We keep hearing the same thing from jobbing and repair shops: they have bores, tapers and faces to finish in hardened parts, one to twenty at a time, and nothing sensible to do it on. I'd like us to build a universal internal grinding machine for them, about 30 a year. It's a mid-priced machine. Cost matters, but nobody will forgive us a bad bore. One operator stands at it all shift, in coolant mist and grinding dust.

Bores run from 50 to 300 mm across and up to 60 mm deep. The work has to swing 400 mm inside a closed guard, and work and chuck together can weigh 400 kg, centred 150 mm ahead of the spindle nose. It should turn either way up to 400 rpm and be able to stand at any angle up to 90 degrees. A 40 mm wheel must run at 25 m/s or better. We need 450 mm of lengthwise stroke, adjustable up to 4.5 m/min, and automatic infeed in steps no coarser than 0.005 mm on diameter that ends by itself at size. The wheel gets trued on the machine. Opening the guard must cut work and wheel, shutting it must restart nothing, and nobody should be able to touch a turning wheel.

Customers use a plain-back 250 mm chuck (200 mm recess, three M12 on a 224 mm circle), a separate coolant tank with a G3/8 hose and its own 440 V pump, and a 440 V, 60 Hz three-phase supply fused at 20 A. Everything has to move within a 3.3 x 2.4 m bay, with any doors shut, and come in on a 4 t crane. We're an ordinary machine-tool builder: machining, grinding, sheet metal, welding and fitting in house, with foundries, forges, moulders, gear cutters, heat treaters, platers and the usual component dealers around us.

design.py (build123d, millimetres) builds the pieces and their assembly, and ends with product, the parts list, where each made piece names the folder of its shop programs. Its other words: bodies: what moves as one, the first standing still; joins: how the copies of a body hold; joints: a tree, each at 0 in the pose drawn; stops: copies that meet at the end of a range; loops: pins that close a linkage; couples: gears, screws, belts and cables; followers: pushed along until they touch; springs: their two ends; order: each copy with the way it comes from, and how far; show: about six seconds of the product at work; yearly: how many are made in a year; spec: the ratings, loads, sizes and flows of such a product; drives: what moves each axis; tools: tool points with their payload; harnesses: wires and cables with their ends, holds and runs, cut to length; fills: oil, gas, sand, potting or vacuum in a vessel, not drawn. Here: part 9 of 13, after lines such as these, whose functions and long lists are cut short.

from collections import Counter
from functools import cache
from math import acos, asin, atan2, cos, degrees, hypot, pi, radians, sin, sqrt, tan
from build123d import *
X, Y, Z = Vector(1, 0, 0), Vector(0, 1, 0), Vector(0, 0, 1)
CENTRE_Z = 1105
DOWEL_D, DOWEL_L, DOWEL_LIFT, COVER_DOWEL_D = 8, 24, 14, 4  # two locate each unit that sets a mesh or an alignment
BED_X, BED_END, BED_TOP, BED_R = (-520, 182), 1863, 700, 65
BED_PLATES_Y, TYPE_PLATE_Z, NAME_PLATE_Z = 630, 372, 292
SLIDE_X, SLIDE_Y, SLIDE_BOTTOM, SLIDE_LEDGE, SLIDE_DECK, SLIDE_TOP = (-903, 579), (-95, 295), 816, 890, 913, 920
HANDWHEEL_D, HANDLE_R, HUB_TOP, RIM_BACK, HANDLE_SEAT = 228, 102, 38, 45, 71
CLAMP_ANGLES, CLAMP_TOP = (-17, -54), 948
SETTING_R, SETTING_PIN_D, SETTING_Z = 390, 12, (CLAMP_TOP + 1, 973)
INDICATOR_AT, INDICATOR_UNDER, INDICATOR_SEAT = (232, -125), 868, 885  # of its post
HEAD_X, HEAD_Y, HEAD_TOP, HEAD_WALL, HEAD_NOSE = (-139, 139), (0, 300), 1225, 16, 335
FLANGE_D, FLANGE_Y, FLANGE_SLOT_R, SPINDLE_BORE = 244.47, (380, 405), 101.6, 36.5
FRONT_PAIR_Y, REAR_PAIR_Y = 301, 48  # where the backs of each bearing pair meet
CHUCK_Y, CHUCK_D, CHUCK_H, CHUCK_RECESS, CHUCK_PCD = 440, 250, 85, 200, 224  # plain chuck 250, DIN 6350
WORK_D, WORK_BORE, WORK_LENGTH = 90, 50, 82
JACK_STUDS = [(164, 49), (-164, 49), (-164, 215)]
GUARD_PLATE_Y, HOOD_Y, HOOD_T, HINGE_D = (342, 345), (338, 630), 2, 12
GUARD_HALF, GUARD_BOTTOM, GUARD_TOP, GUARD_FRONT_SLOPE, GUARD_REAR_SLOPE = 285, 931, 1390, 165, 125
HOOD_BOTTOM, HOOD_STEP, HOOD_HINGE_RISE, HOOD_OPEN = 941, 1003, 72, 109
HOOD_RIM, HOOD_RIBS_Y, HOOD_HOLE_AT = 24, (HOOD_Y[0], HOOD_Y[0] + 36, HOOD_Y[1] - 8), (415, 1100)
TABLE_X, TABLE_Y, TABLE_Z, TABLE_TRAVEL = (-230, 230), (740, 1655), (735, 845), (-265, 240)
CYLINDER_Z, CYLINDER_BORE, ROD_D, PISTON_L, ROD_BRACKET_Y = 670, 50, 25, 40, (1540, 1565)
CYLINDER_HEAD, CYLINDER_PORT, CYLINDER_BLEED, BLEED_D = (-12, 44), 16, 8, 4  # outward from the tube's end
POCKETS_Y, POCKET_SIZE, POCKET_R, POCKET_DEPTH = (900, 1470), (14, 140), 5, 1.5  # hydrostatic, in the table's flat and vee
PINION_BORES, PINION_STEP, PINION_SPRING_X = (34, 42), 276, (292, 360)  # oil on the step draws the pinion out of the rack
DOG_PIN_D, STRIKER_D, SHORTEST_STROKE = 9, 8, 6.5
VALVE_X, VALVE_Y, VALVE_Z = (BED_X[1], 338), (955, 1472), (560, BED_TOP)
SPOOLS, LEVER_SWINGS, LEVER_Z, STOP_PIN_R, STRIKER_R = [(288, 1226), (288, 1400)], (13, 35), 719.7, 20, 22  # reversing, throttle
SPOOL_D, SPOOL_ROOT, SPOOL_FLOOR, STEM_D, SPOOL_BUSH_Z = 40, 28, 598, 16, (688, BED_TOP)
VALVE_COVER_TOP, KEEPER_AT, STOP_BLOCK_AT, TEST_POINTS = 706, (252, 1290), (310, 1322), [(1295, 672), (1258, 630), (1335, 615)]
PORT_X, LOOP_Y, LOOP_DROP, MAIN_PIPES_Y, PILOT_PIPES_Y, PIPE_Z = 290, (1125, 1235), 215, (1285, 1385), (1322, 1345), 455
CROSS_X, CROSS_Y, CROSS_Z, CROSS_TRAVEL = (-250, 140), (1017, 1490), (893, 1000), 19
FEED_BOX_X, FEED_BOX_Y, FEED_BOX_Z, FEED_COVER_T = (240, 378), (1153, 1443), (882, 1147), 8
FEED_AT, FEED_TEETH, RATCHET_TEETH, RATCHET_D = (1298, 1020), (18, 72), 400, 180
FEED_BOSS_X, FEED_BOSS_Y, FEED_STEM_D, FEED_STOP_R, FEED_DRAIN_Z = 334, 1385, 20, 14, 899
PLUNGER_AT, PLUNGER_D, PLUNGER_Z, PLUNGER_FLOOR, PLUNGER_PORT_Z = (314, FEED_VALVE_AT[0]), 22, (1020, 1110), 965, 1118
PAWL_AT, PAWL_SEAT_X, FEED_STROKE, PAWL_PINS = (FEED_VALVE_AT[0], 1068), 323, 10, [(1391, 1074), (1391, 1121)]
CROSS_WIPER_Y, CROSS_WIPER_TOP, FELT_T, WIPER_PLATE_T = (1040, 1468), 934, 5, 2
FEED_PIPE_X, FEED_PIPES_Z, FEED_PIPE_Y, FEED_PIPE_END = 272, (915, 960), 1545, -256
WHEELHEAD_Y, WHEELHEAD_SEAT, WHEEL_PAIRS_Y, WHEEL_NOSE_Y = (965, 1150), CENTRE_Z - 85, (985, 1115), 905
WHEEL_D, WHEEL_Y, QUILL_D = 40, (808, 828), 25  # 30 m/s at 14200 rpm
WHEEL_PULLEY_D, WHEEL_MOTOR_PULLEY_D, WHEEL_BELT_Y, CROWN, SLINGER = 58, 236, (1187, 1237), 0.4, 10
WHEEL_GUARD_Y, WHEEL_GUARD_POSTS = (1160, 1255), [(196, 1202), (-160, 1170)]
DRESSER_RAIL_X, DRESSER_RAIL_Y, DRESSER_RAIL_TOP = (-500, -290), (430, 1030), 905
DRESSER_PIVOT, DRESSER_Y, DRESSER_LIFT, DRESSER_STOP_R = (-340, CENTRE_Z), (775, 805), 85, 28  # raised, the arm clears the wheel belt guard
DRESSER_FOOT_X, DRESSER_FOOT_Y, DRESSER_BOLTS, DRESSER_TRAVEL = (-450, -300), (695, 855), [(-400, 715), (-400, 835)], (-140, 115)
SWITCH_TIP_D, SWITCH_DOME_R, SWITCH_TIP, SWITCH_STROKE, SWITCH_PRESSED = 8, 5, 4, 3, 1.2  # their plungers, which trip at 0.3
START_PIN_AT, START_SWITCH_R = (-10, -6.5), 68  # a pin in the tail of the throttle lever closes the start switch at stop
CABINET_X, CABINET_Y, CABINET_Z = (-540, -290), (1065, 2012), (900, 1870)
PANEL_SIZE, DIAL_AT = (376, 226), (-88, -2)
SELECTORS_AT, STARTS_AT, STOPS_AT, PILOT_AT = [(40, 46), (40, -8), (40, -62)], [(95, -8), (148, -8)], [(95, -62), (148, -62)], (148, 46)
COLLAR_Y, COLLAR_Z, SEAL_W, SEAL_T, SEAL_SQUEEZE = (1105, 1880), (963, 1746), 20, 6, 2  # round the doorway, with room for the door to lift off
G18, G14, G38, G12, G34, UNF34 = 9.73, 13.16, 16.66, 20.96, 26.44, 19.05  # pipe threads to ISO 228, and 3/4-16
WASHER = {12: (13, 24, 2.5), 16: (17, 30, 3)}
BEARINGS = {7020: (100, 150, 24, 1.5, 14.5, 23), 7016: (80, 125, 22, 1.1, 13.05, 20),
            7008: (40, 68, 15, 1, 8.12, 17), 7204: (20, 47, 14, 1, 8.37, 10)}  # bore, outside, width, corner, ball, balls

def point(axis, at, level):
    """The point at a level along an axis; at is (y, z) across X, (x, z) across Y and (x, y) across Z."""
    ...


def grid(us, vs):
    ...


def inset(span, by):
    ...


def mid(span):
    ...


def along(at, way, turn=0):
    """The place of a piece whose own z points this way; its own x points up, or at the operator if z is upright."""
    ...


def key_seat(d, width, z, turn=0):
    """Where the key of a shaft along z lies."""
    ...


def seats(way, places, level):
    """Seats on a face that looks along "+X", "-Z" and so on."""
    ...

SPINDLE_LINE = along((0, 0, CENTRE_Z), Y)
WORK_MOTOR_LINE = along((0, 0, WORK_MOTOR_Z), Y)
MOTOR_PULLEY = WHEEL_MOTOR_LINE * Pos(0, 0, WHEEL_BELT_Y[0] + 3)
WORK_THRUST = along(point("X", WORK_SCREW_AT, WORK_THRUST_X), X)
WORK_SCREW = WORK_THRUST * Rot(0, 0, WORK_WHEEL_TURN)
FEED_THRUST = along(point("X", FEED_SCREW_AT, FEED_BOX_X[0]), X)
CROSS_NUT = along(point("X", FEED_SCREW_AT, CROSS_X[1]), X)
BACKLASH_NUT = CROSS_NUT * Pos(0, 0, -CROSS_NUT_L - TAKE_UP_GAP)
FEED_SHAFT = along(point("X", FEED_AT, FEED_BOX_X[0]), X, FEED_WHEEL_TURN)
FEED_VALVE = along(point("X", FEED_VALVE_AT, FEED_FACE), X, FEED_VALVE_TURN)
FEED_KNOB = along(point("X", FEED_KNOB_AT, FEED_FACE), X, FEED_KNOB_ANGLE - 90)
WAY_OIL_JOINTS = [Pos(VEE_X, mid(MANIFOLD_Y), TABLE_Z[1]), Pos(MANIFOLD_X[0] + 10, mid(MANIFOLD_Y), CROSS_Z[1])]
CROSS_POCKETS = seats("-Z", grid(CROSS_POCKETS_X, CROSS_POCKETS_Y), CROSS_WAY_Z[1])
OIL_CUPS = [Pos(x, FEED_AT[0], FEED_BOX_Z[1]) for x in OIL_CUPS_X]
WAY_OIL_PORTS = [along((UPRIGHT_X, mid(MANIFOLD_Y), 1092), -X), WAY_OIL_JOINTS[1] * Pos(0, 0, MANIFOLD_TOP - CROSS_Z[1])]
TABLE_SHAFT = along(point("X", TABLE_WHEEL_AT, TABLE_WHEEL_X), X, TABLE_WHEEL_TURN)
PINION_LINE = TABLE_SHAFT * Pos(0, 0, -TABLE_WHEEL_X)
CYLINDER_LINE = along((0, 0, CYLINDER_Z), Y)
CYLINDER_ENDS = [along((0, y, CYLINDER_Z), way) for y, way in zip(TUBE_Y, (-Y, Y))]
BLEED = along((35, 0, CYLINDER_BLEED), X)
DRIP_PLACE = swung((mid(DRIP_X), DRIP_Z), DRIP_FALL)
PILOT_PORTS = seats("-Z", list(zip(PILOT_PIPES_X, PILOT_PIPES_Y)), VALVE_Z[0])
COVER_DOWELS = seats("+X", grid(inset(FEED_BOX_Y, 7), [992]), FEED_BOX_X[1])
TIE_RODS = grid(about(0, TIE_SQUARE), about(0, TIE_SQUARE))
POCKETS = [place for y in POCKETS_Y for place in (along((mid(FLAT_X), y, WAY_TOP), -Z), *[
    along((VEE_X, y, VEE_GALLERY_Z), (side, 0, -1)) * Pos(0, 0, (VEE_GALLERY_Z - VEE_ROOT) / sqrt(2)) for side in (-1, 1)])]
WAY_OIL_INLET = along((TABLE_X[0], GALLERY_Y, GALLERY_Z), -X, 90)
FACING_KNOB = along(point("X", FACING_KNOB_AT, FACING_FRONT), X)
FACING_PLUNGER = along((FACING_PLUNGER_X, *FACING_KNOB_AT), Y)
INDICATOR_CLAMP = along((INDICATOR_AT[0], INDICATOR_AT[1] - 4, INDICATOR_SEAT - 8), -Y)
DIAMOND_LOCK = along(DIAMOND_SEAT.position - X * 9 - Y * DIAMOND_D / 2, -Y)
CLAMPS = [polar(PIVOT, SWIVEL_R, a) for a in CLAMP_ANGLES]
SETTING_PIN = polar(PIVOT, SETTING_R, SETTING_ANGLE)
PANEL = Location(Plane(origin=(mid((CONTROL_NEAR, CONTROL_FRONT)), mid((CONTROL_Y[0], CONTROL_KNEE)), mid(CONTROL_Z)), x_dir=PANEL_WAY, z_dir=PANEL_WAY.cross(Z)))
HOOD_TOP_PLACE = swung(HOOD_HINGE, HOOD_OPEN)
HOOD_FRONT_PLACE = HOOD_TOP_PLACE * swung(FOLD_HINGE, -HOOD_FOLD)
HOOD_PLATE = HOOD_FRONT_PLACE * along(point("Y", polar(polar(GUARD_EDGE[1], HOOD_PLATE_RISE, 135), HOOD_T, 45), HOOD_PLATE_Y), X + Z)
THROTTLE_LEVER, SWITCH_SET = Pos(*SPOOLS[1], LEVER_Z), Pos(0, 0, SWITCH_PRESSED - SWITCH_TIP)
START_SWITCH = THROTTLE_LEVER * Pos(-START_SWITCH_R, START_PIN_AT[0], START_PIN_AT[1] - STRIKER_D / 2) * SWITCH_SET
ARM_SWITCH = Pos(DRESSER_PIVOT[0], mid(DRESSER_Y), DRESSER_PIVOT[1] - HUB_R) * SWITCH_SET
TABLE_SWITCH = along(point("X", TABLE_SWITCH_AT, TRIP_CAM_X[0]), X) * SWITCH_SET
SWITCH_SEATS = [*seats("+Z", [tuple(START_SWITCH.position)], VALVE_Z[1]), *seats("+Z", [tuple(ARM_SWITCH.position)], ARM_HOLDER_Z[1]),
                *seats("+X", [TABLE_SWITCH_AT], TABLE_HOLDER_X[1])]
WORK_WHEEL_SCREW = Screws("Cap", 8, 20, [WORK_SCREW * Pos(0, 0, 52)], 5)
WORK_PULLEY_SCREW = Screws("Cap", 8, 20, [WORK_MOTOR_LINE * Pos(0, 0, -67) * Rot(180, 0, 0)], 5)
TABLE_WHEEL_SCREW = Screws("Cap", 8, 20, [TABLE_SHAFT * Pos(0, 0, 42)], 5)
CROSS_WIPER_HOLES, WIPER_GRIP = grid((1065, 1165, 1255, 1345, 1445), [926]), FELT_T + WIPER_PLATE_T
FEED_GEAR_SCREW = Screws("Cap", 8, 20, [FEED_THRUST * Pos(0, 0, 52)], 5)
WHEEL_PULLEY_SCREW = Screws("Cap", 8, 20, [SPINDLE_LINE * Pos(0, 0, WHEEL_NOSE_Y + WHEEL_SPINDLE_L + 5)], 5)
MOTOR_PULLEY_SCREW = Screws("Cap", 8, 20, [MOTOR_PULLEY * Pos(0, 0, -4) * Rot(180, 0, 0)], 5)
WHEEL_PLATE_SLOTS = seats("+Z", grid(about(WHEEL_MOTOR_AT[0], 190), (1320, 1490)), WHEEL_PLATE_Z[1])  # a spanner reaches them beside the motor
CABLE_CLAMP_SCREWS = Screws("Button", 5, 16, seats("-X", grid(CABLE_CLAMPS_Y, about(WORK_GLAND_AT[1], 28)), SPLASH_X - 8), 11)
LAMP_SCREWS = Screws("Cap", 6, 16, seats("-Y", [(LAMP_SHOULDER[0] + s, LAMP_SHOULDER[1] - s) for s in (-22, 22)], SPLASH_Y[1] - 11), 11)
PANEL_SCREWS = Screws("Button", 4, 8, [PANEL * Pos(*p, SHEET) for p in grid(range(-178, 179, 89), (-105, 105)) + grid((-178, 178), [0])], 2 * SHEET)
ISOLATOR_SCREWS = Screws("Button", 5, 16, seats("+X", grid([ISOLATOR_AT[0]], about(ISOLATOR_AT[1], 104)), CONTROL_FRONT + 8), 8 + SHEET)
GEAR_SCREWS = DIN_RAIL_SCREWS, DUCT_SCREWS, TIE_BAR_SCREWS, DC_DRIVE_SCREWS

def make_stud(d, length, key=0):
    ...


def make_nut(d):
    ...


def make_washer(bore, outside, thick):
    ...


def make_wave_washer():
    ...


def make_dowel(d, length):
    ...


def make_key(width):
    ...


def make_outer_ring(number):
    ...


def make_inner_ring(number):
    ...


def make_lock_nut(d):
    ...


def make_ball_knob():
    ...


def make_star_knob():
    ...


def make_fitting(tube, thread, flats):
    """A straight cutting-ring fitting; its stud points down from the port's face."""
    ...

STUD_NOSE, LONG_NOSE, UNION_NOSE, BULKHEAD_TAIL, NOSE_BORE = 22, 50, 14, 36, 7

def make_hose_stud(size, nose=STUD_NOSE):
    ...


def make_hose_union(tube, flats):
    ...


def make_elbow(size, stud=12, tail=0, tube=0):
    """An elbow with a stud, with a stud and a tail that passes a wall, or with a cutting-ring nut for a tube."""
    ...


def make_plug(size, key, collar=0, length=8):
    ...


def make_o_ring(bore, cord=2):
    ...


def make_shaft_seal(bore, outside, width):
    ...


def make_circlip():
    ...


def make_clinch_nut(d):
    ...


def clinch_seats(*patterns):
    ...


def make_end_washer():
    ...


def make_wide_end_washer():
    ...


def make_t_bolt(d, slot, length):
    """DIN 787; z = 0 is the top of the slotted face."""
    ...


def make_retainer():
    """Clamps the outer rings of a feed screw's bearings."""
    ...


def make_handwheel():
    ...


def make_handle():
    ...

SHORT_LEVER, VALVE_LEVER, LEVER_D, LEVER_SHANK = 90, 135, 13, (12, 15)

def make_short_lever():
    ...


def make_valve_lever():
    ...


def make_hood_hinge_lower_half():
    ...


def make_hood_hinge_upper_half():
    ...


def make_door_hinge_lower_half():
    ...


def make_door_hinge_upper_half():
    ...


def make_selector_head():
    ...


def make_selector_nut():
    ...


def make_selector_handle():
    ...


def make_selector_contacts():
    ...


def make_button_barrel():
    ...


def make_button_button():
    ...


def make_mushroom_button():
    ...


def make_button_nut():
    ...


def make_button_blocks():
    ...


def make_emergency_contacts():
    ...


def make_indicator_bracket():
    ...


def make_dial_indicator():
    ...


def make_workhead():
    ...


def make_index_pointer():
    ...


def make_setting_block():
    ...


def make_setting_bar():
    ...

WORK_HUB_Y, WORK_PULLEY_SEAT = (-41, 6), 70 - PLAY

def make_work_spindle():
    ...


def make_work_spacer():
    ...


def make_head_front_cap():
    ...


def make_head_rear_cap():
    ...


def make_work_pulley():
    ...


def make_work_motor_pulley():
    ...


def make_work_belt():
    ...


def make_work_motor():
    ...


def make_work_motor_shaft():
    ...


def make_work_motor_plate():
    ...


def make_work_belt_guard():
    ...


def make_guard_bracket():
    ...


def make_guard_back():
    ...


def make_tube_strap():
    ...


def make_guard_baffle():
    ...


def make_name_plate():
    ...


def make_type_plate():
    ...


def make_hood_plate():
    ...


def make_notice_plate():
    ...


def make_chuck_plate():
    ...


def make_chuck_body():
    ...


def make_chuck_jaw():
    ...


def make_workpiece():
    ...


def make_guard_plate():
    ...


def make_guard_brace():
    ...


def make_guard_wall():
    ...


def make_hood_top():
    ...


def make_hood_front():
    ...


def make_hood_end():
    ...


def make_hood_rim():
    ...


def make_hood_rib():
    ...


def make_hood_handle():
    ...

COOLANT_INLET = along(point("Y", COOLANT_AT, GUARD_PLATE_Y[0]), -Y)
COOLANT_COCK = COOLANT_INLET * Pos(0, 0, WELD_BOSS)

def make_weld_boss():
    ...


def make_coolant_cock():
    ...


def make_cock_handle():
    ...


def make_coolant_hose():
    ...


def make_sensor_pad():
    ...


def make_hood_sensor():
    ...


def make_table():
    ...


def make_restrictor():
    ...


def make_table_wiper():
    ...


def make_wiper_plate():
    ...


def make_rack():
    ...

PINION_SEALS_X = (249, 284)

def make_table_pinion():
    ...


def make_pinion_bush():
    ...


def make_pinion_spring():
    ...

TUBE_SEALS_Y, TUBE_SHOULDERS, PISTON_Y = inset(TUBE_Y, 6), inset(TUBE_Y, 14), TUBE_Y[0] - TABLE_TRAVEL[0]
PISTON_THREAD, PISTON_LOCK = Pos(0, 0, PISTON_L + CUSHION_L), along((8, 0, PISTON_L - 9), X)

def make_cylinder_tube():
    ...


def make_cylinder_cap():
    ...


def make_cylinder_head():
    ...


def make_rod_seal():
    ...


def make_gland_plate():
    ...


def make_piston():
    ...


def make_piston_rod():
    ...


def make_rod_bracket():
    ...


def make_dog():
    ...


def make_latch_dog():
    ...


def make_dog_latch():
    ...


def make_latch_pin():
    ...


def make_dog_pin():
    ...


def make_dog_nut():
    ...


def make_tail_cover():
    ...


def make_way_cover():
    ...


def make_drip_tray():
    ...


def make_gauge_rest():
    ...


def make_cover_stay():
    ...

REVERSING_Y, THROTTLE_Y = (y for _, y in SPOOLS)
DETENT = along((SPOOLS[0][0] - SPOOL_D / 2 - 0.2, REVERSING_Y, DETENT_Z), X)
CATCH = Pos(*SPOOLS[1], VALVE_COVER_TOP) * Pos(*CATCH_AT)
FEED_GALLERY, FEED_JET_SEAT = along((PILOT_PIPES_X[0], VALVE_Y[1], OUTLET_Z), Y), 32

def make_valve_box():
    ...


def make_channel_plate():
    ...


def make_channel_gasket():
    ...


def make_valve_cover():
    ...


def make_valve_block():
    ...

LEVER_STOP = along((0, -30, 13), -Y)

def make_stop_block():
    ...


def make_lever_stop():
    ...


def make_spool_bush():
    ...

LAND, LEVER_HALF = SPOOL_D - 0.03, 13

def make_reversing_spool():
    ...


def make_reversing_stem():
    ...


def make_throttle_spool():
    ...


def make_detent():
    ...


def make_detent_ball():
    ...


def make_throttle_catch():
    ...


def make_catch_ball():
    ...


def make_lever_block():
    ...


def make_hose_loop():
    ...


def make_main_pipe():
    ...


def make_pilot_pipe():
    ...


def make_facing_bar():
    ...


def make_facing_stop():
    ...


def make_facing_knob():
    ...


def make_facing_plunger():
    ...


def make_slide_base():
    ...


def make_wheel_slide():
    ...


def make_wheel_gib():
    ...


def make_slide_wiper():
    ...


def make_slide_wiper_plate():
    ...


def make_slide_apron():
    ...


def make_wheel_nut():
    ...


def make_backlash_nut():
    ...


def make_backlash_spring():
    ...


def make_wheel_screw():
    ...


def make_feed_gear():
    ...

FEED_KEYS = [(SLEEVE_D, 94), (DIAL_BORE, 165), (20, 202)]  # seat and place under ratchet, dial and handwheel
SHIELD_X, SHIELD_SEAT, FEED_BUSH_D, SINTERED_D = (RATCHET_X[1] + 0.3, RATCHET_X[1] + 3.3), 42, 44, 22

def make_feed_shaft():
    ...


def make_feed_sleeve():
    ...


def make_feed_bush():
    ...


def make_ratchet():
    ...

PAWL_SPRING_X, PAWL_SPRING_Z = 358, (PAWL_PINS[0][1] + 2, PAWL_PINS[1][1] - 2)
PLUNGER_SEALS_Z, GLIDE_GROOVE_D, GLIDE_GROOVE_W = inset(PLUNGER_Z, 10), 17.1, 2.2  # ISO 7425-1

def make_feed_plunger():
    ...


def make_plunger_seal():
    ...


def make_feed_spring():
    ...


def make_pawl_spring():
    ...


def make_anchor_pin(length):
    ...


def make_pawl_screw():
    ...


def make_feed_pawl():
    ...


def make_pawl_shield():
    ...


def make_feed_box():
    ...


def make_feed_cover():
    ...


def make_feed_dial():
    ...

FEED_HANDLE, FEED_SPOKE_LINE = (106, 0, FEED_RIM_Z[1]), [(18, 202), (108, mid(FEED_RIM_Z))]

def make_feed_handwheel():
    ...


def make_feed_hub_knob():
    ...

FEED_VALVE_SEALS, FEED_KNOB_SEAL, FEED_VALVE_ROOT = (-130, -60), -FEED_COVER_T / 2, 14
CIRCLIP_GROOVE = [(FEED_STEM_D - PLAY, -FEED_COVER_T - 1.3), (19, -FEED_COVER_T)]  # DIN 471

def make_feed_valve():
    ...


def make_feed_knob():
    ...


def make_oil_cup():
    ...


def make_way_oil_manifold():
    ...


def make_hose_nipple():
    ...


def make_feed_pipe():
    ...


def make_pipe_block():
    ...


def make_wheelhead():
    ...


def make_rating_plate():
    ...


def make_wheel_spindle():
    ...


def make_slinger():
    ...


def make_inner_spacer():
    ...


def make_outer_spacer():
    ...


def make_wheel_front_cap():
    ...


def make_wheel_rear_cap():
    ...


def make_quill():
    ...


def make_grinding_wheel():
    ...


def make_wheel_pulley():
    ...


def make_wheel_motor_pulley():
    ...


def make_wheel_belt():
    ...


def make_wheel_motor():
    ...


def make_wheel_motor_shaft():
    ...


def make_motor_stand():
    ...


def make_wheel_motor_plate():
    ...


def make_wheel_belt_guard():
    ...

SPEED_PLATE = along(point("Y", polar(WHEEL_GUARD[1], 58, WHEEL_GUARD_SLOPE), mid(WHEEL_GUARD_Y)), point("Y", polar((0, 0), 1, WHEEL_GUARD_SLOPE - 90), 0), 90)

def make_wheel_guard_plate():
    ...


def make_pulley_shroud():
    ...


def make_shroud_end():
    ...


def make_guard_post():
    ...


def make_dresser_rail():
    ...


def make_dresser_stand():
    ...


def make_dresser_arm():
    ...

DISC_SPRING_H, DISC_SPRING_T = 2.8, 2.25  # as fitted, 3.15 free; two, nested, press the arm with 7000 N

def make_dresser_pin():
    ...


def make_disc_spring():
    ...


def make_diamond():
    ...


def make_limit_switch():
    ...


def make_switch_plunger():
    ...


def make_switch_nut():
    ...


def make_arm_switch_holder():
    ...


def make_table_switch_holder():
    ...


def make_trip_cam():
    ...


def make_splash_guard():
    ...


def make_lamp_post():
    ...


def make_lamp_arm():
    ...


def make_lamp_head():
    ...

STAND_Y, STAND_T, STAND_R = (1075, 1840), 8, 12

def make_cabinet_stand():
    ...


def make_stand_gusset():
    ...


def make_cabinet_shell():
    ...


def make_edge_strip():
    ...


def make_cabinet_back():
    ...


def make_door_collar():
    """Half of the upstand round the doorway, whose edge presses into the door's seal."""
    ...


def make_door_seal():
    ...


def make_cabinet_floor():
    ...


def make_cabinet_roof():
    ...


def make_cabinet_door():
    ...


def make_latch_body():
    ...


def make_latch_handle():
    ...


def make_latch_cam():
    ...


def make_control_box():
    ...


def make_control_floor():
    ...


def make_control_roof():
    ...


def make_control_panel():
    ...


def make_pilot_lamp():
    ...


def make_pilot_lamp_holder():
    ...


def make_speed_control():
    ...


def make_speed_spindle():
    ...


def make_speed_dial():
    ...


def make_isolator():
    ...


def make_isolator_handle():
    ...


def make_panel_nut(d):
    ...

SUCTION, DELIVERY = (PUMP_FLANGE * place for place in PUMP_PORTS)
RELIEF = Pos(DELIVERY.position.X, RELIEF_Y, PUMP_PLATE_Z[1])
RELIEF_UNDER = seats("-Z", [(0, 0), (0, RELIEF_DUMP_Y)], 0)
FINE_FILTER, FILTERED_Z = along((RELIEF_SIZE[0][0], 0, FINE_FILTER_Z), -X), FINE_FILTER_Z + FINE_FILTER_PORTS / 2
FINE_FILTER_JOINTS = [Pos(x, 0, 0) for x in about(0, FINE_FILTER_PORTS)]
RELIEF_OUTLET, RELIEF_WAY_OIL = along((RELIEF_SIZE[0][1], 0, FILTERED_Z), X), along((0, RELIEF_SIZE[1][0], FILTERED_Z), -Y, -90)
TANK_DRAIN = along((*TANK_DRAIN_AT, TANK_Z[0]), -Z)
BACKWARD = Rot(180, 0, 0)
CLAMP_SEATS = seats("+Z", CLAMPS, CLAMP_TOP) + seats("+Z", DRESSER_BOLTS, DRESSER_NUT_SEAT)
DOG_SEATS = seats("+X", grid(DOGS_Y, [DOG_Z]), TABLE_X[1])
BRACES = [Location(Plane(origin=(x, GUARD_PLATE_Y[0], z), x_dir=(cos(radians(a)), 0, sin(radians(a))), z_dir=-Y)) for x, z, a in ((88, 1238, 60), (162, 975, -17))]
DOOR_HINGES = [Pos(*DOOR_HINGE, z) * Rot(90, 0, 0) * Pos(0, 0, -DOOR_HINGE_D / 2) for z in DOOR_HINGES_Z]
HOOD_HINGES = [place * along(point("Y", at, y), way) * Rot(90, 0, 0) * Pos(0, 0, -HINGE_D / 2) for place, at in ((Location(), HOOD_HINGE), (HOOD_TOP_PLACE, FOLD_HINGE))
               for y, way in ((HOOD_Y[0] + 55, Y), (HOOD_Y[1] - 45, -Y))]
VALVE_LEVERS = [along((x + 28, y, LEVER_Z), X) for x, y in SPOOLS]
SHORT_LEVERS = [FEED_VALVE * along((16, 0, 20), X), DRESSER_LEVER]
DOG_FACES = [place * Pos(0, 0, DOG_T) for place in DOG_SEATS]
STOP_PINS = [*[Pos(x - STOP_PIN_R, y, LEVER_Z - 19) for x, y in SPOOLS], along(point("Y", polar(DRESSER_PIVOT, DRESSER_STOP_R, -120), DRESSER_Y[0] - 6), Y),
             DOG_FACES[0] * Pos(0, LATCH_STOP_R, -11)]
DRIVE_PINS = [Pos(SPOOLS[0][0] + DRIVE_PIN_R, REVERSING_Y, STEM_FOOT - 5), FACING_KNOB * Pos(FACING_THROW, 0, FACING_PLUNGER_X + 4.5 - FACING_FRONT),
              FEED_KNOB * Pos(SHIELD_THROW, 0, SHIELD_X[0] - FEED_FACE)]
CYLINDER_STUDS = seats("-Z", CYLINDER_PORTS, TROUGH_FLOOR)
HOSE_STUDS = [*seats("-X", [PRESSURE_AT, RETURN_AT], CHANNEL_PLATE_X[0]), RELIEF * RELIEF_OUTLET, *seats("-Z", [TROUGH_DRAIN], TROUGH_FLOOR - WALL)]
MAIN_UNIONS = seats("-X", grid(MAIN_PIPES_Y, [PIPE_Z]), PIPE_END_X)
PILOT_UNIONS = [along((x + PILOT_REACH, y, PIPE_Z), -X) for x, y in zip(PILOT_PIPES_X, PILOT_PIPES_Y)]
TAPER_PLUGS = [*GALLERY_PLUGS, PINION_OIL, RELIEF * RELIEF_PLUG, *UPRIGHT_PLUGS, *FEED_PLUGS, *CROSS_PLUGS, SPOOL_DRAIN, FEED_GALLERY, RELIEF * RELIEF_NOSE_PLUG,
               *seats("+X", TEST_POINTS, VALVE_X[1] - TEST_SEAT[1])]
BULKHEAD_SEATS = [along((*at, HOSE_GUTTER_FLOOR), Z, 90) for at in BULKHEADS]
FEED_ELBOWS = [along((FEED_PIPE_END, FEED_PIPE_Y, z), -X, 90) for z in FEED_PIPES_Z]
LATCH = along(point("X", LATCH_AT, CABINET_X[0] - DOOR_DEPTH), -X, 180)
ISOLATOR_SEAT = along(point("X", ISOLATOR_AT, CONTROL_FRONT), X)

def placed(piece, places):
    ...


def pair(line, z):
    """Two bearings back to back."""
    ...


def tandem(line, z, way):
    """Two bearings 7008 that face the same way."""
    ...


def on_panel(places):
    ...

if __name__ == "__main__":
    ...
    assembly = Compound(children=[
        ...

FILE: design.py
        Location() * make_indicator_bracket(),  # Indicator bracket-1
        Pos(INDICATOR_AT[0], SETTING_PIN[1], INDICATOR_SEAT) * make_dial_indicator(),  # Dial indicator-1
        *placed(make_stud(6, 12, 3), [p * Pos(0, 0, 12) for p in (INDICATOR_CLAMP, CYLINDER_LINE * Pos(0, 0, PISTON_Y) * PISTON_LOCK, DIAMOND_LOCK)]),  # Set screw M6x12
        *placed(make_outer_ring(7204), [*pair(WORK_THRUST, -19), *pair(FEED_THRUST, -19)]),  # Outer ring 7204
        *placed(make_inner_ring(7204), [*pair(WORK_THRUST, -19), *pair(FEED_THRUST, -19)]),  # Inner ring 7204
        *placed(make_lock_nut(20), [p * Pos(0, 0, -5) for p in (WORK_THRUST, FEED_THRUST)]),  # Lock nut M20
        *placed(make_retainer(), [WORK_THRUST, FEED_THRUST]),  # Retainer
        *placed(make_handwheel(), [WORK_SCREW * Pos(0, 0, 10), TABLE_SHAFT]),  # Handwheel
        *placed(make_handle(), [WORK_SCREW * Pos(HANDLE_R, 0, 10 + HANDLE_SEAT), TABLE_SHAFT * Pos(HANDLE_R, 0, HANDLE_SEAT)]),  # Handle
        *placed(make_key(5), [WORK_SCREW * key_seat(16, 5, 24), TABLE_SHAFT * key_seat(16, 5, 18), FEED_THRUST * key_seat(16, 5, 24)]),  # Key 5
        *placed(make_end_washer(), [s.seats[0] * Pos(0, 0, -4) for s in (WORK_WHEEL_SCREW, TABLE_WHEEL_SCREW, FEED_GEAR_SCREW, WORK_PULLEY_SCREW)]),  # End washer
        Location() * make_workhead(),  # Workhead-1
        *placed(make_t_bolt(12, 14, 63), [*[Pos(*p, SLIDE_TOP) * Rot(0, 0, a) for p, a in zip(CLAMPS, CLAMP_ANGLES)], *seats("+Z", DRESSER_BOLTS, DRESSER_RAIL_TOP)]),  # Clamp T-bolt
        *placed(make_washer(*WASHER[12]), CLAMP_SEATS + WHEEL_PLATE_SLOTS),  # Washer M12
        Location() * make_index_pointer(),  # Index pointer-1
        Location() * make_setting_block(),  # Setting block-1
        Pos(*SETTING_PIN, SLIDE_TOP + 2) * make_dowel(SETTING_PIN_D, 50),  # Setting pin-1
        Location() * make_setting_bar(),  # Setting bar-1
        *placed(make_name_plate(), [along((HEAD_X[1], 135, 1146), X), along((BED_X[1], BED_PLATES_Y, NAME_PLATE_Z), X)]),  # Name plate
        along((BED_X[1], BED_PLATES_Y, TYPE_PLATE_Z), X) * make_type_plate(),  # Type plate-1
        along((HEAD_X[1], 131, 1053), X) * make_notice_plate(),  # Notice plate-1
        SPINDLE_LINE * make_work_spindle(),  # Work spindle-1
        *placed(make_outer_ring(7020), pair(SPINDLE_LINE, FRONT_PAIR_Y)),  # Outer ring 7020
        *placed(make_inner_ring(7020), pair(SPINDLE_LINE, FRONT_PAIR_Y)),  # Inner ring 7020
        *placed(make_outer_ring(7016), pair(SPINDLE_LINE, REAR_PAIR_Y)),  # Outer ring 7016
        *placed(make_inner_ring(7016), pair(SPINDLE_LINE, REAR_PAIR_Y)),  # Inner ring 7016
        SPINDLE_LINE * make_work_spacer(),  # Work spacer-1
        SPINDLE_LINE * Pos(0, 0, REAR_PAIR_Y - BEARINGS[7016][2]) * BACKWARD * make_lock_nut(80),  # Lock nut M80-1
        SPINDLE_LINE * Pos(0, 0, WORK_HUB_Y[0]) * BACKWARD * make_lock_nut(60),  # Lock nut M60-1
        SPINDLE_LINE * Pos(0, 0, HEAD_NOSE) * make_head_front_cap(),  # Head front cap-1
        SPINDLE_LINE * BACKWARD * make_head_rear_cap(),  # Head rear cap-1
        SPINDLE_LINE * Pos(0, 0, HEAD_NOSE + 3) * make_shaft_seal(115, 140, 12),  # Front seal-1
        SPINDLE_LINE * BACKWARD * Pos(0, 0, 3) * make_shaft_seal(90, 110, 8),  # Rear seal-1
        SPINDLE_LINE * key_seat(70, 20, mid(WORK_HUB_Y)) * make_key(20),  # Key 20-1
        SPINDLE_LINE * make_work_pulley(),  # Work pulley-1
        Location() * make_work_belt(),  # Work belt-1
        Location() * make_work_motor(),  # Work motor-1
        WORK_MOTOR_LINE * make_work_motor_shaft(),  # Work motor shaft-1
        *placed(make_key(6), [WORK_MOTOR_LINE * key_seat(19, 6, -32), *[FEED_SHAFT * key_seat(d, 6, z) for d, z in FEED_KEYS]]),  # Key 6
        WORK_MOTOR_LINE * make_work_motor_pulley(),  # Work motor pulley-1
        Location() * make_work_motor_plate(),  # Work motor plate-1
        *placed(make_stud(12, 100), [Pos(*p, HEAD_TOP + 80) for p in JACK_STUDS]),  # Jack stud
        Location() * make_guard_bracket(),  # Guard bracket-1
        Location() * make_guard_back(),  # Guard back-1
        Location() * make_work_belt_guard(),  # Work belt guard-1
        Location() * make_tube_strap(),  # Tube strap-1
        Location() * make_guard_baffle(),  # Guard baffle-1
        SPINDLE_LINE * Pos(0, 0, FLANGE_Y[1]) * make_chuck_plate(),  # Chuck plate-1
        SPINDLE_LINE * Pos(0, 0, CHUCK_Y) * make_chuck_body(),  # Chuck body-1
        *placed(make_chuck_jaw(), [SPINDLE_LINE * Rot(0, 0, a) * Pos(WORK_D / 2 - 0.02, 0, CHUCK_Y) for a in (0, 120, 240)]),  # Chuck jaw
        SPINDLE_LINE * Pos(0, 0, CHUCK_Y + CHUCK_H) * make_workpiece(),  # Workpiece-1
        Location() * make_guard_plate(),  # Guard plate-1
        *placed(make_guard_brace(), BRACES),  # Guard brace
        Location() * make_guard_wall(),  # Guard wall-1
        *placed(make_weld_boss(), [COOLANT_INLET, TANK_DRAIN]),  # Weld boss
        COOLANT_COCK * make_coolant_cock(),  # Coolant cock-1
        COOLANT_COCK * make_cock_handle(),  # Cock handle-1
        Location() * make_coolant_hose(),  # Coolant hose-1
        Location() * make_sensor_pad(),  # Sensor pad-1
        Location() * make_hood_sensor(),  # Hood sensor-1
        HOOD_TOP_PLACE * make_hood_top(),  # Hood top-1
        HOOD_FRONT_PLACE * make_hood_front(),  # Hood front-1
        HOOD_FRONT_PLACE * make_hood_end(),  # Hood end-1
        HOOD_FRONT_PLACE * make_hood_rim(),  # Hood rim-1
        HOOD_PLATE * make_hood_plate(),  # Hood plate-1
        *placed(make_hood_rib(), [HOOD_TOP_PLACE * Pos(0, y, 0) for y in HOOD_RIBS_Y]),  # Hood rib
        HOOD_FRONT_PLACE * along((GUARD_HALF + HOOD_T, HOOD_Y[0] + 95, HOOD_BOTTOM + 28), X) * make_hood_handle(),  # Hood handle-1
        *placed(make_hood_hinge_lower_half(), HOOD_HINGES),  # Hood hinge pin
        *placed(make_hood_hinge_upper_half(), HOOD_HINGES),  # Hood hinge socket
        Location() * make_table(),  # Table-1
        Location() * make_rack(),  # Rack-1
        *placed(make_restrictor(), [p * Pos(0, 0, -POCKET_DEPTH - 0.5) for p in POCKETS + CROSS_POCKETS] + [end * BLEED for end in CYLINDER_ENDS]),  # Restrictor
        *placed(make_plug(G18, 5), TAPER_PLUGS),  # Taper plug
        *placed(make_elbow(G18, 8), [WAY_OIL_INLET, RELIEF * RELIEF_WAY_OIL]),  # Way oil elbow
        *placed(make_elbow(G14, tail=BULKHEAD_TAIL), BULKHEAD_SEATS),  # Bulkhead elbow
        *placed(make_table_wiper(), [Pos(0, y, 0) for y in (TABLE_Y[0] - 5, TABLE_Y[1])]),  # Table wiper
        *placed(make_wiper_plate(), [Pos(0, y, 0) for y in (TABLE_Y[0] - 7, TABLE_Y[1] + 5)]),  # Wiper plate
        PINION_LINE * make_table_pinion(),  # Table pinion-1
        PINION_LINE * Pos(0, 0, PINION_SEALS_X[0]) * make_o_ring(30),  # Journal seal-1
        PINION_LINE * Pos(0, 0, PINION_SEALS_X[1]) * make_o_ring(38),  # Pinion seal-1
        PINION_LINE * Pos(0, 0, PINION_SPRING_X[0]) * make_pinion_spring(),  # Pinion spring-1
        PINION_LINE * make_pinion_bush(),  # Pinion bush-1
        CYLINDER_LINE * make_cylinder_tube(),  # Cylinder tube-1
        *placed(make_o_ring(54), [CYLINDER_LINE * Pos(0, 0, y) for y in TUBE_SEALS_Y]),  # Tube seal
        CYLINDER_ENDS[0] * make_cylinder_cap(),  # Cylinder cap-1
        CYLINDER_ENDS[1] * make_cylinder_head(),  # Cylinder head-1
        *placed(make_stud(8, 605), [CYLINDER_ENDS[0] * Pos(*p, CYLINDER_HEAD[1] + 12) for p in TIE_RODS]),  # Tie rod
        *placed(make_nut(8), [CYLINDER_ENDS[0] * Pos(*p, CYLINDER_HEAD[1]) for p in TIE_RODS]),  # Tie nut
        CYLINDER_ENDS[1] * Pos(0, 0, CYLINDER_HEAD[1]) * make_rod_seal(),  # Rod seal-1
        CYLINDER_ENDS[1] * Pos(0, 0, CYLINDER_HEAD[1]) * make_gland_plate(),  # Gland plate-1
        CYLINDER_LINE * Pos(0, 0, PISTON_Y) * make_piston(),  # Piston-1
        CYLINDER_LINE * Pos(0, 0, PISTON_Y + PISTON_L / 2) * make_o_ring(44, 3),  # Piston seal-1
        CYLINDER_LINE * Pos(0, 0, ROD_BRACKET_Y[0]) * make_piston_rod(),  # Piston rod-1
        *placed(make_hose_stud(G38, LONG_NOSE), CYLINDER_STUDS),  # Cylinder stud
        *placed(make_hose_stud(G38), HOSE_STUDS),  # Hose stud
        Location() * make_rod_bracket(),  # Rod bracket-1
        DOG_SEATS[0] * make_latch_dog(),  # Latch dog-1

        DOG_FACES[0] * make_dog_latch(),  # Dog latch-1
        DOG_FACES[0] * make_latch_pin(),  # Latch pin-1
        *placed(make_dog(), DOG_SEATS[1:]),  # Dog
        *placed(make_dog_pin(), DOG_FACES[1:]),  # Dog pin
        *placed(make_dog_nut(), DOG_SEATS),  # Dog nut
        Location() * make_tail_cover(),  # Tail cover-1
        DRIP_PLACE * make_drip_tray(),  # Drip tray-1
        Location() * make_way_cover(),  # Way cover-1
        Location() * make_gauge_rest(),  # Gauge rest-1
        Location() * make_cover_stay(),  # Cover stay-1
        Location() * make_valve_box(),  # Valve box-1
        Location() * make_valve_cover(),  # Valve cover-1
        Location() * make_channel_gasket(),  # Channel gasket-1
        Location() * make_channel_plate(),  # Channel plate-1
        Pos(*KEEPER_AT, VALVE_COVER_TOP) * make_valve_block(),  # Valve block-1
        Pos(*STOP_BLOCK_AT, VALVE_COVER_TOP) * make_stop_block(),  # Stop block-1
        Pos(*STOP_BLOCK_AT, VALVE_COVER_TOP) * LEVER_STOP * make_lever_stop(),  # Lever stop-1
        Pos(*SPOOLS[0]) * make_reversing_spool(),  # Reversing spool-1
        Pos(*SPOOLS[0]) * make_reversing_stem(),  # Reversing stem-1
        DETENT * make_detent(),  # Detent-1
        DETENT * make_detent_ball(),  # Detent ball-1
        Pos(*SPOOLS[1]) * make_throttle_spool(),  # Throttle spool-1
        *placed(make_spool_bush(), [Pos(*p) for p in SPOOLS]),  # Spool bush
        *placed(make_o_ring(36), [Pos(*p, mid(SPOOL_BUSH_Z)) for p in SPOOLS]),  # Bush seal
        *placed(make_o_ring(12), [Pos(*p, mid(SPOOL_BUSH_Z)) for p in SPOOLS]),  # Stem seal
        Pos(*SPOOLS[1], VALVE_COVER_TOP) * make_wave_washer(),  # Wave washer-1
        CATCH * Pos(0, 0, LEVER_Z - LEVER_HALF - VALVE_COVER_TOP) * make_throttle_catch(),  # Throttle catch-1
        CATCH * make_catch_ball(),  # Catch ball-1
        PILOT_PORTS[0] * Pos(0, 0, 8 - FEED_JET_SEAT) * make_restrictor(),  # Feed jet-1
        Pos(SPOOLS[0][0] - STRIKER_R, REVERSING_Y, LEVER_Z + 21) * make_dowel(STRIKER_D, 50),  # Striker pin-1
        THROTTLE_LEVER * along(point("X", START_PIN_AT, -START_SWITCH_R - 4), X) * make_dowel(STRIKER_D, 50),  # Striker pin-2
        *placed(make_lever_block(), [Pos(*p, LEVER_Z) for p in SPOOLS]),  # Lever block
        *placed(make_valve_lever(), VALVE_LEVERS),  # Valve lever
        *placed(make_short_lever(), SHORT_LEVERS),  # Short lever
        *placed(make_ball_knob(), [*[p * Pos(0, 0, VALVE_LEVER) for p in VALVE_LEVERS], *[p * Pos(0, 0, SHORT_LEVER) for p in SHORT_LEVERS]]),  # Ball knob
        *placed(make_dowel(6, 16), STOP_PINS + DRIVE_PINS),  # Stop pin
        Pos(PORT_X, LOOP_Y[0], VALVE_Z[0]) * make_hose_loop(),  # Hose loop-1
        *placed(make_fitting(15, G38, 27), [*seats("-Z", grid([PORT_X], MAIN_PIPES_Y), VALVE_Z[0]), DELIVERY, *[RELIEF * p for p in RELIEF_UNDER]]),  # Main fitting
        *placed(make_fitting(10, G14, 19), [*PILOT_PORTS, *seats("+Y", grid([FEED_PIPE_X], FEED_PIPES_Z), FEED_BOX_Y[1])]),  # Small fitting
        *placed(make_main_pipe(), [Pos(PORT_X, y, VALVE_Z[0]) for y in MAIN_PIPES_Y]),  # Main pipe
        *placed(make_hose_union(15, 27), MAIN_UNIONS),  # Hose union
        *placed(make_hose_union(10, 19), PILOT_UNIONS),  # Pilot union
        *placed(make_pilot_pipe(), [Pos(place.position) for place in PILOT_PORTS]),  # Pilot pipe
        Location() * make_facing_bar(),  # Facing bar-1
        Location() * make_facing_stop(),  # Facing stop-1
        FACING_KNOB * make_facing_knob(),  # Facing knob-1
        FACING_PLUNGER * make_facing_plunger(),  # Facing plunger-1
        Location() * make_slide_base(),  # Slide base-1
        Location() * make_wheel_slide(),  # Wheel slide-1
        Location() * make_wheel_gib(),  # Wheel gib-1
        Location() * make_slide_apron(),  # Slide apron-1
        *placed(make_slide_wiper(), [Pos(x, 0) for x in (CROSS_X[0] - FELT_T, CROSS_X[1])]),  # Slide wiper
        *placed(make_slide_wiper_plate(), [Pos(x, 0) for x in (CROSS_X[0] - WIPER_GRIP, CROSS_X[1] + FELT_T)]),  # Slide wiper plate
        CROSS_NUT * make_wheel_nut(),  # Wheel nut-1
        BACKLASH_NUT * make_backlash_nut(),  # Backlash nut-1
        BACKLASH_NUT * make_backlash_spring(),  # Backlash spring-1
        FEED_THRUST * make_wheel_screw(),  # Wheel screw-1
        FEED_THRUST * make_feed_gear(),  # Feed gear-1
        Location() * make_feed_box(),  # Feed box-1
        Location() * make_feed_cover(),  # Feed cover-1
        FEED_SHAFT * make_feed_shaft(),  # Feed shaft-1
        *placed(make_dowel(COVER_DOWEL_D, 12), [p * Pos(0, 0, -8) for p in COVER_DOWELS] + [FEED_VALVE * Pos(-FEED_STOP_R, 0, -3.5)]),  # Cover dowel
        FEED_SHAFT * make_feed_sleeve(),  # Feed sleeve-1
        FEED_SHAFT * make_ratchet(),  # Ratchet-1
        FEED_SHAFT * make_feed_dial(),  # Feed dial-1
        FEED_SHAFT * make_feed_handwheel(),  # Feed handwheel-1
        FEED_SHAFT * make_feed_hub_knob(),  # Feed hub knob-1
        FEED_VALVE * make_feed_valve(),  # Feed valve-1
        FEED_SHAFT * Pos(FEED_HANDLE) * make_handle(),  # Feed handle-1
        FEED_SHAFT * make_washer(16, SINTERED_D + 0.04, 16),  # Sintered bush-1
        along(point("X", FEED_AT, 0), X) * make_feed_bush(),  # Feed bush-1
        FEED_KNOB * make_feed_knob(),  # Feed knob-1
        *placed(make_o_ring(16), [*[FEED_VALVE * Pos(0, 0, z) for z in FEED_VALVE_SEALS], FEED_KNOB * Pos(0, 0, FEED_KNOB_SEAL)]),  # Feed seal
        *placed(make_circlip(), [p * Pos(0, 0, CIRCLIP_GROOVE[0][1]) for p in (FEED_VALVE, FEED_KNOB)]),  # Circlip
        Pos(*PLUNGER_AT) * make_feed_plunger(),  # Feed plunger-1
        *placed(make_plunger_seal(), [Pos(*PLUNGER_AT, z) for z in PLUNGER_SEALS_Z]),  # Plunger seal
        Pos(*PLUNGER_AT, PLUNGER_FLOOR) * make_feed_spring(),  # Feed spring-1
        Pos(*PLUNGER_AT, FEED_BOX_Z[1]) * make_plug(G34, 12, length=12),  # Plunger plug-1
        along(point("X", PAWL_AT, PAWL_SEAT_X), X) * make_pawl_screw(),  # Pawl screw-1
        Location() * make_feed_pawl(),  # Feed pawl-1
        along(point("X", PAWL_PINS[0], PAWL_SPRING_X), X) * make_anchor_pin(20),  # Pawl pin-1
        along(point("X", PAWL_PINS[1], PAWL_SPRING_X), X) * make_anchor_pin(40),  # Anchor pin-1
        Pos(PAWL_SPRING_X, PAWL_PINS[0][0], PAWL_SPRING_Z[0]) * make_pawl_spring(),  # Pawl spring-1
        Location() * make_pawl_shield(),  # Pawl shield-1
        *placed(make_o_ring(7), [p * Pos(0, 0, 0.75) for p in (*WAY_OIL_JOINTS, *[RELIEF * FINE_FILTER * p for p in FINE_FILTER_JOINTS])]),  # Face seal
        *placed(make_feed_pipe(), [Pos(FEED_PIPE_X, FEED_BOX_Y[1], z) for z in FEED_PIPES_Z]),  # Feed pipe
        Location() * make_pipe_block(),  # Pipe block-1
        *placed(make_elbow(G14, tube=10), FEED_ELBOWS),  # Feed elbow
        *placed(make_oil_cup(), OIL_CUPS),  # Oil cup
        Location() * make_way_oil_manifold(),  # Way oil manifold-1
        *placed(make_hose_nipple(), WAY_OIL_PORTS),  # Hose nipple
        Location() * make_wheelhead(),  # Wheelhead-1
        *placed(make_rating_plate(), [along((68, 1072, CENTRE_Z), X), SPEED_PLATE]),  # Rating plate
        SPINDLE_LINE * Pos(0, 0, WHEEL_NOSE_Y) * make_wheel_spindle(),  # Wheel spindle-1
        *placed(make_outer_ring(7008), [p for y, way in zip(WHEEL_PAIRS_Y, (-Z, Z)) for p in tandem(SPINDLE_LINE, y, way)]),  # Outer ring 7008
        *placed(make_inner_ring(7008), [p for y, way in zip(WHEEL_PAIRS_Y, (-Z, Z)) for p in tandem(SPINDLE_LINE, y, way)]),  # Inner ring 7008
        SPINDLE_LINE * Pos(0, 0, WHEEL_PAIRS_Y[0] + BEARINGS[7008][2]) * make_inner_spacer(),  # Inner spacer-1
        SPINDLE_LINE * Pos(0, 0, WHEEL_PAIRS_Y[0] + BEARINGS[7008][2]) * make_outer_spacer(),  # Outer spacer-1
        *placed(make_slinger(), [SPINDLE_LINE * along((0, 0, y), way) * Pos(0, 0, BEARINGS[7008][2]) for y, way in zip(WHEEL_PAIRS_Y, (-Z, Z))]),  # Slinger
        SPINDLE_LINE * Pos(0, 0, WHEEL_PAIRS_Y[1] + BEARINGS[7008][2] + SLINGER) * make_lock_nut(40),  # Lock nut M40-1
        SPINDLE_LINE * Pos(0, 0, WHEELHEAD_Y[0]) * BACKWARD * make_wheel_front_cap(),  # Wheel front cap-1
        SPINDLE_LINE * Pos(0, 0, WHEELHEAD_Y[1]) * make_wheel_rear_cap(),  # Wheel rear cap-1
        SPINDLE_LINE * Pos(0, 0, WHEEL_NOSE_Y) * BACKWARD * make_quill(),  # Quill-1
        SPINDLE_LINE * Pos(0, 0, WHEEL_Y[1]) * BACKWARD * make_grinding_wheel(),  # Grinding wheel-1
        SPINDLE_LINE * Pos(0, 0, WHEEL_Y[0] + 6) * make_washer(6.4, 16, 1.6),  # Wheel washer-1
        *placed(make_key(8), [SPINDLE_LINE * key_seat(28, 8, WHEEL_NOSE_Y + 290), MOTOR_PULLEY * key_seat(28, 8, 32), SPINDLE_LINE * key_seat(28, 8, WHEEL_NOSE_Y + 290, 180)]),  # Key 8
        SPINDLE_LINE * Pos(0, 0, WHEEL_NOSE_Y + 253) * make_wheel_pulley(),  # Wheel pulley-1
        *placed(make_wide_end_washer(), [s.seats[0] * Pos(0, 0, -4) for s in (WHEEL_PULLEY_SCREW, MOTOR_PULLEY_SCREW)]),  # Wide end washer
        Location() * make_wheel_belt(),  # Wheel belt-1
        Location() * make_wheel_motor(),  # Wheel motor-1
        MOTOR_PULLEY * make_wheel_motor_shaft(),  # Wheel motor shaft-1
        MOTOR_PULLEY * make_wheel_motor_pulley(),  # Wheel motor pulley-1
        Location() * make_motor_stand(),  # Motor stand-1
        Location() * make_wheel_motor_plate(),  # Wheel motor plate-1
        Location() * make_wheel_guard_plate(),  # Wheel guard plate-1
        Location() * make_pulley_shroud(),  # Pulley shroud-1
        Location() * make_shroud_end(),  # Shroud end-1
        Location() * make_wheel_belt_guard(),  # Wheel belt guard-1
        *placed(make_guard_post(), seats("-Y", WHEEL_GUARD_POSTS, WHEEL_GUARD_Y[1])),  # Guard post
        *placed(make_star_knob(), seats("-Y", WHEEL_GUARD_POSTS, WHEEL_GUARD_Y[0])),  # Star knob
        Location() * make_dresser_rail(),  # Dresser rail-1
        Location() * make_dresser_stand(),  # Dresser stand-1
        Location() * make_dresser_arm(),  # Dresser arm-1
        along(point("Y", DRESSER_PIVOT, DRESSER_Y[0]), Y) * make_dresser_pin(),  # Dresser pin-1
        *placed(make_disc_spring(), [along(point("Y", DRESSER_PIVOT, DRESSER_Y[1] + y), Y) for y in (0, DISC_SPRING_T)]),  # Disc spring
        along((-WORK_BORE / 2, mid(DRESSER_Y), CENTRE_Z), X) * make_diamond(),  # Diamond-1
        Location() * make_arm_switch_holder(),  # Arm switch holder-1
        Location() * make_table_switch_holder(),  # Table switch holder-1
        Location() * make_trip_cam(),  # Trip cam-1
        *placed(make_limit_switch(), [ARM_SWITCH, TABLE_SWITCH, START_SWITCH]),  # Limit switch
        *placed(make_switch_plunger(), [ARM_SWITCH * Pos(0, 0, -SWITCH_PRESSED), TABLE_SWITCH, START_SWITCH * Pos(0, 0, -SWITCH_PRESSED)]),  # Switch plunger
        *placed(make_switch_nut(), SWITCH_SEATS),  # Switch nut
        Location() * make_splash_guard(),  # Splash guard-1
        *placed(make_clinch_nut(4), clinch_seats(PANEL_SCREWS)),  # Clinch nut M4
        *placed(make_clinch_nut(5), clinch_seats(CABLE_CLAMP_SCREWS, ISOLATOR_SCREWS, *GEAR_SCREWS)),  # Clinch nut M5
        *placed(make_clinch_nut(6), clinch_seats(LAMP_SCREWS)),  # Clinch nut M6
        Location() * make_lamp_post(),  # Lamp post-1
        Location() * make_lamp_arm(),  # Lamp arm-1
        Location() * make_lamp_head(),  # Lamp head-1
        Location() * make_cabinet_stand(),  # Cabinet stand-1
        *placed(make_stand_gusset(), [Pos(0, y, 0) for y in inset(STAND_Y, 10)]),  # Stand gusset
        Location() * make_cabinet_shell(),  # Cabinet shell-1
        Location() * make_cabinet_back(),  # Cabinet back-1
        Location() * make_cabinet_floor(),  # Cabinet floor-1
        Location() * make_cabinet_roof(),  # Cabinet roof-1
        *placed(make_door_collar(), [along((CABINET_X[0], mid(COLLAR_Y), mid(COLLAR_Z)), -X, turn) for turn in (0, 180)]),  # Door collar
        Location() * make_cabinet_door(),  # Cabinet door-1
        Location() * make_door_seal(),  # Door seal-1
        Location() * make_edge_strip(),  # Edge strip-1
        *placed(make_door_hinge_lower_half(), DOOR_HINGES),  # Door hinge pin
        *placed(make_door_hinge_upper_half(), DOOR_HINGES),  # Door hinge socket
        LATCH * make_latch_body(),  # Latch body-1
        LATCH * make_panel_nut(22),  # Latch nut-1
        LATCH * make_latch_handle(),  # Latch handle-1
        LATCH * make_latch_cam(),  # Latch cam-1
        Location() * make_control_box(),  # Control box-1
        Location() * make_control_floor(),  # Control floor-1
        Location() * make_control_roof(),  # Control roof-1
        PANEL * make_control_panel(),  # Control panel-1
        *placed(make_selector_head(), on_panel(SELECTORS_AT)),  # Selector
        *placed(make_selector_nut(), on_panel(SELECTORS_AT)),  # Selector nut
        *placed(make_selector_handle(), on_panel(SELECTORS_AT)),  # Selector knob
        *placed(make_selector_contacts(), on_panel(SELECTORS_AT)),  # Selector contacts
        *placed(make_button_barrel(), on_panel(STARTS_AT)),  # Start button
        *placed(make_button_nut(), on_panel(STARTS_AT)),  # Start button nut
        *placed(make_button_button(), on_panel(STARTS_AT)),  # Start button knob
        *placed(make_button_blocks(), on_panel(STARTS_AT)),  # Start button contacts
        *placed(make_button_barrel(), on_panel(STOPS_AT[:1])),  # Emergency stop
        *placed(make_mushroom_button(), on_panel(STOPS_AT[:1])),  # Emergency stop knob
        *placed(make_emergency_contacts(), on_panel(STOPS_AT[:1])),  # Emergency stop contacts
        *placed(make_button_barrel(), on_panel(STOPS_AT[1:])),  # Stop button
        *placed(make_button_nut(), on_panel(STOPS_AT[1:])),  # Stop button nut
        *placed(make_button_button(), on_panel(STOPS_AT[1:])),  # Stop button knob
        *placed(make_button_blocks(), on_panel(STOPS_AT[1:])),  # Stop button contacts
        *placed(make_pilot_lamp(), on_panel([PILOT_AT])),  # Pilot lamp
        *placed(make_pilot_lamp_holder(), on_panel([PILOT_AT])),  # Pilot lamp holder
        *placed(make_speed_control(), on_panel([DIAL_AT])),  # Speed control
        *placed(make_speed_spindle(), on_panel([DIAL_AT])),  # Speed spindle
        *placed(make_speed_dial(), on_panel([DIAL_AT])),  # Speed dial
        ISOLATOR_SEAT * make_isolator(),  # Isolator-1
        ISOLATOR_SEAT * make_isolator_handle(),  # Isolator handle-1
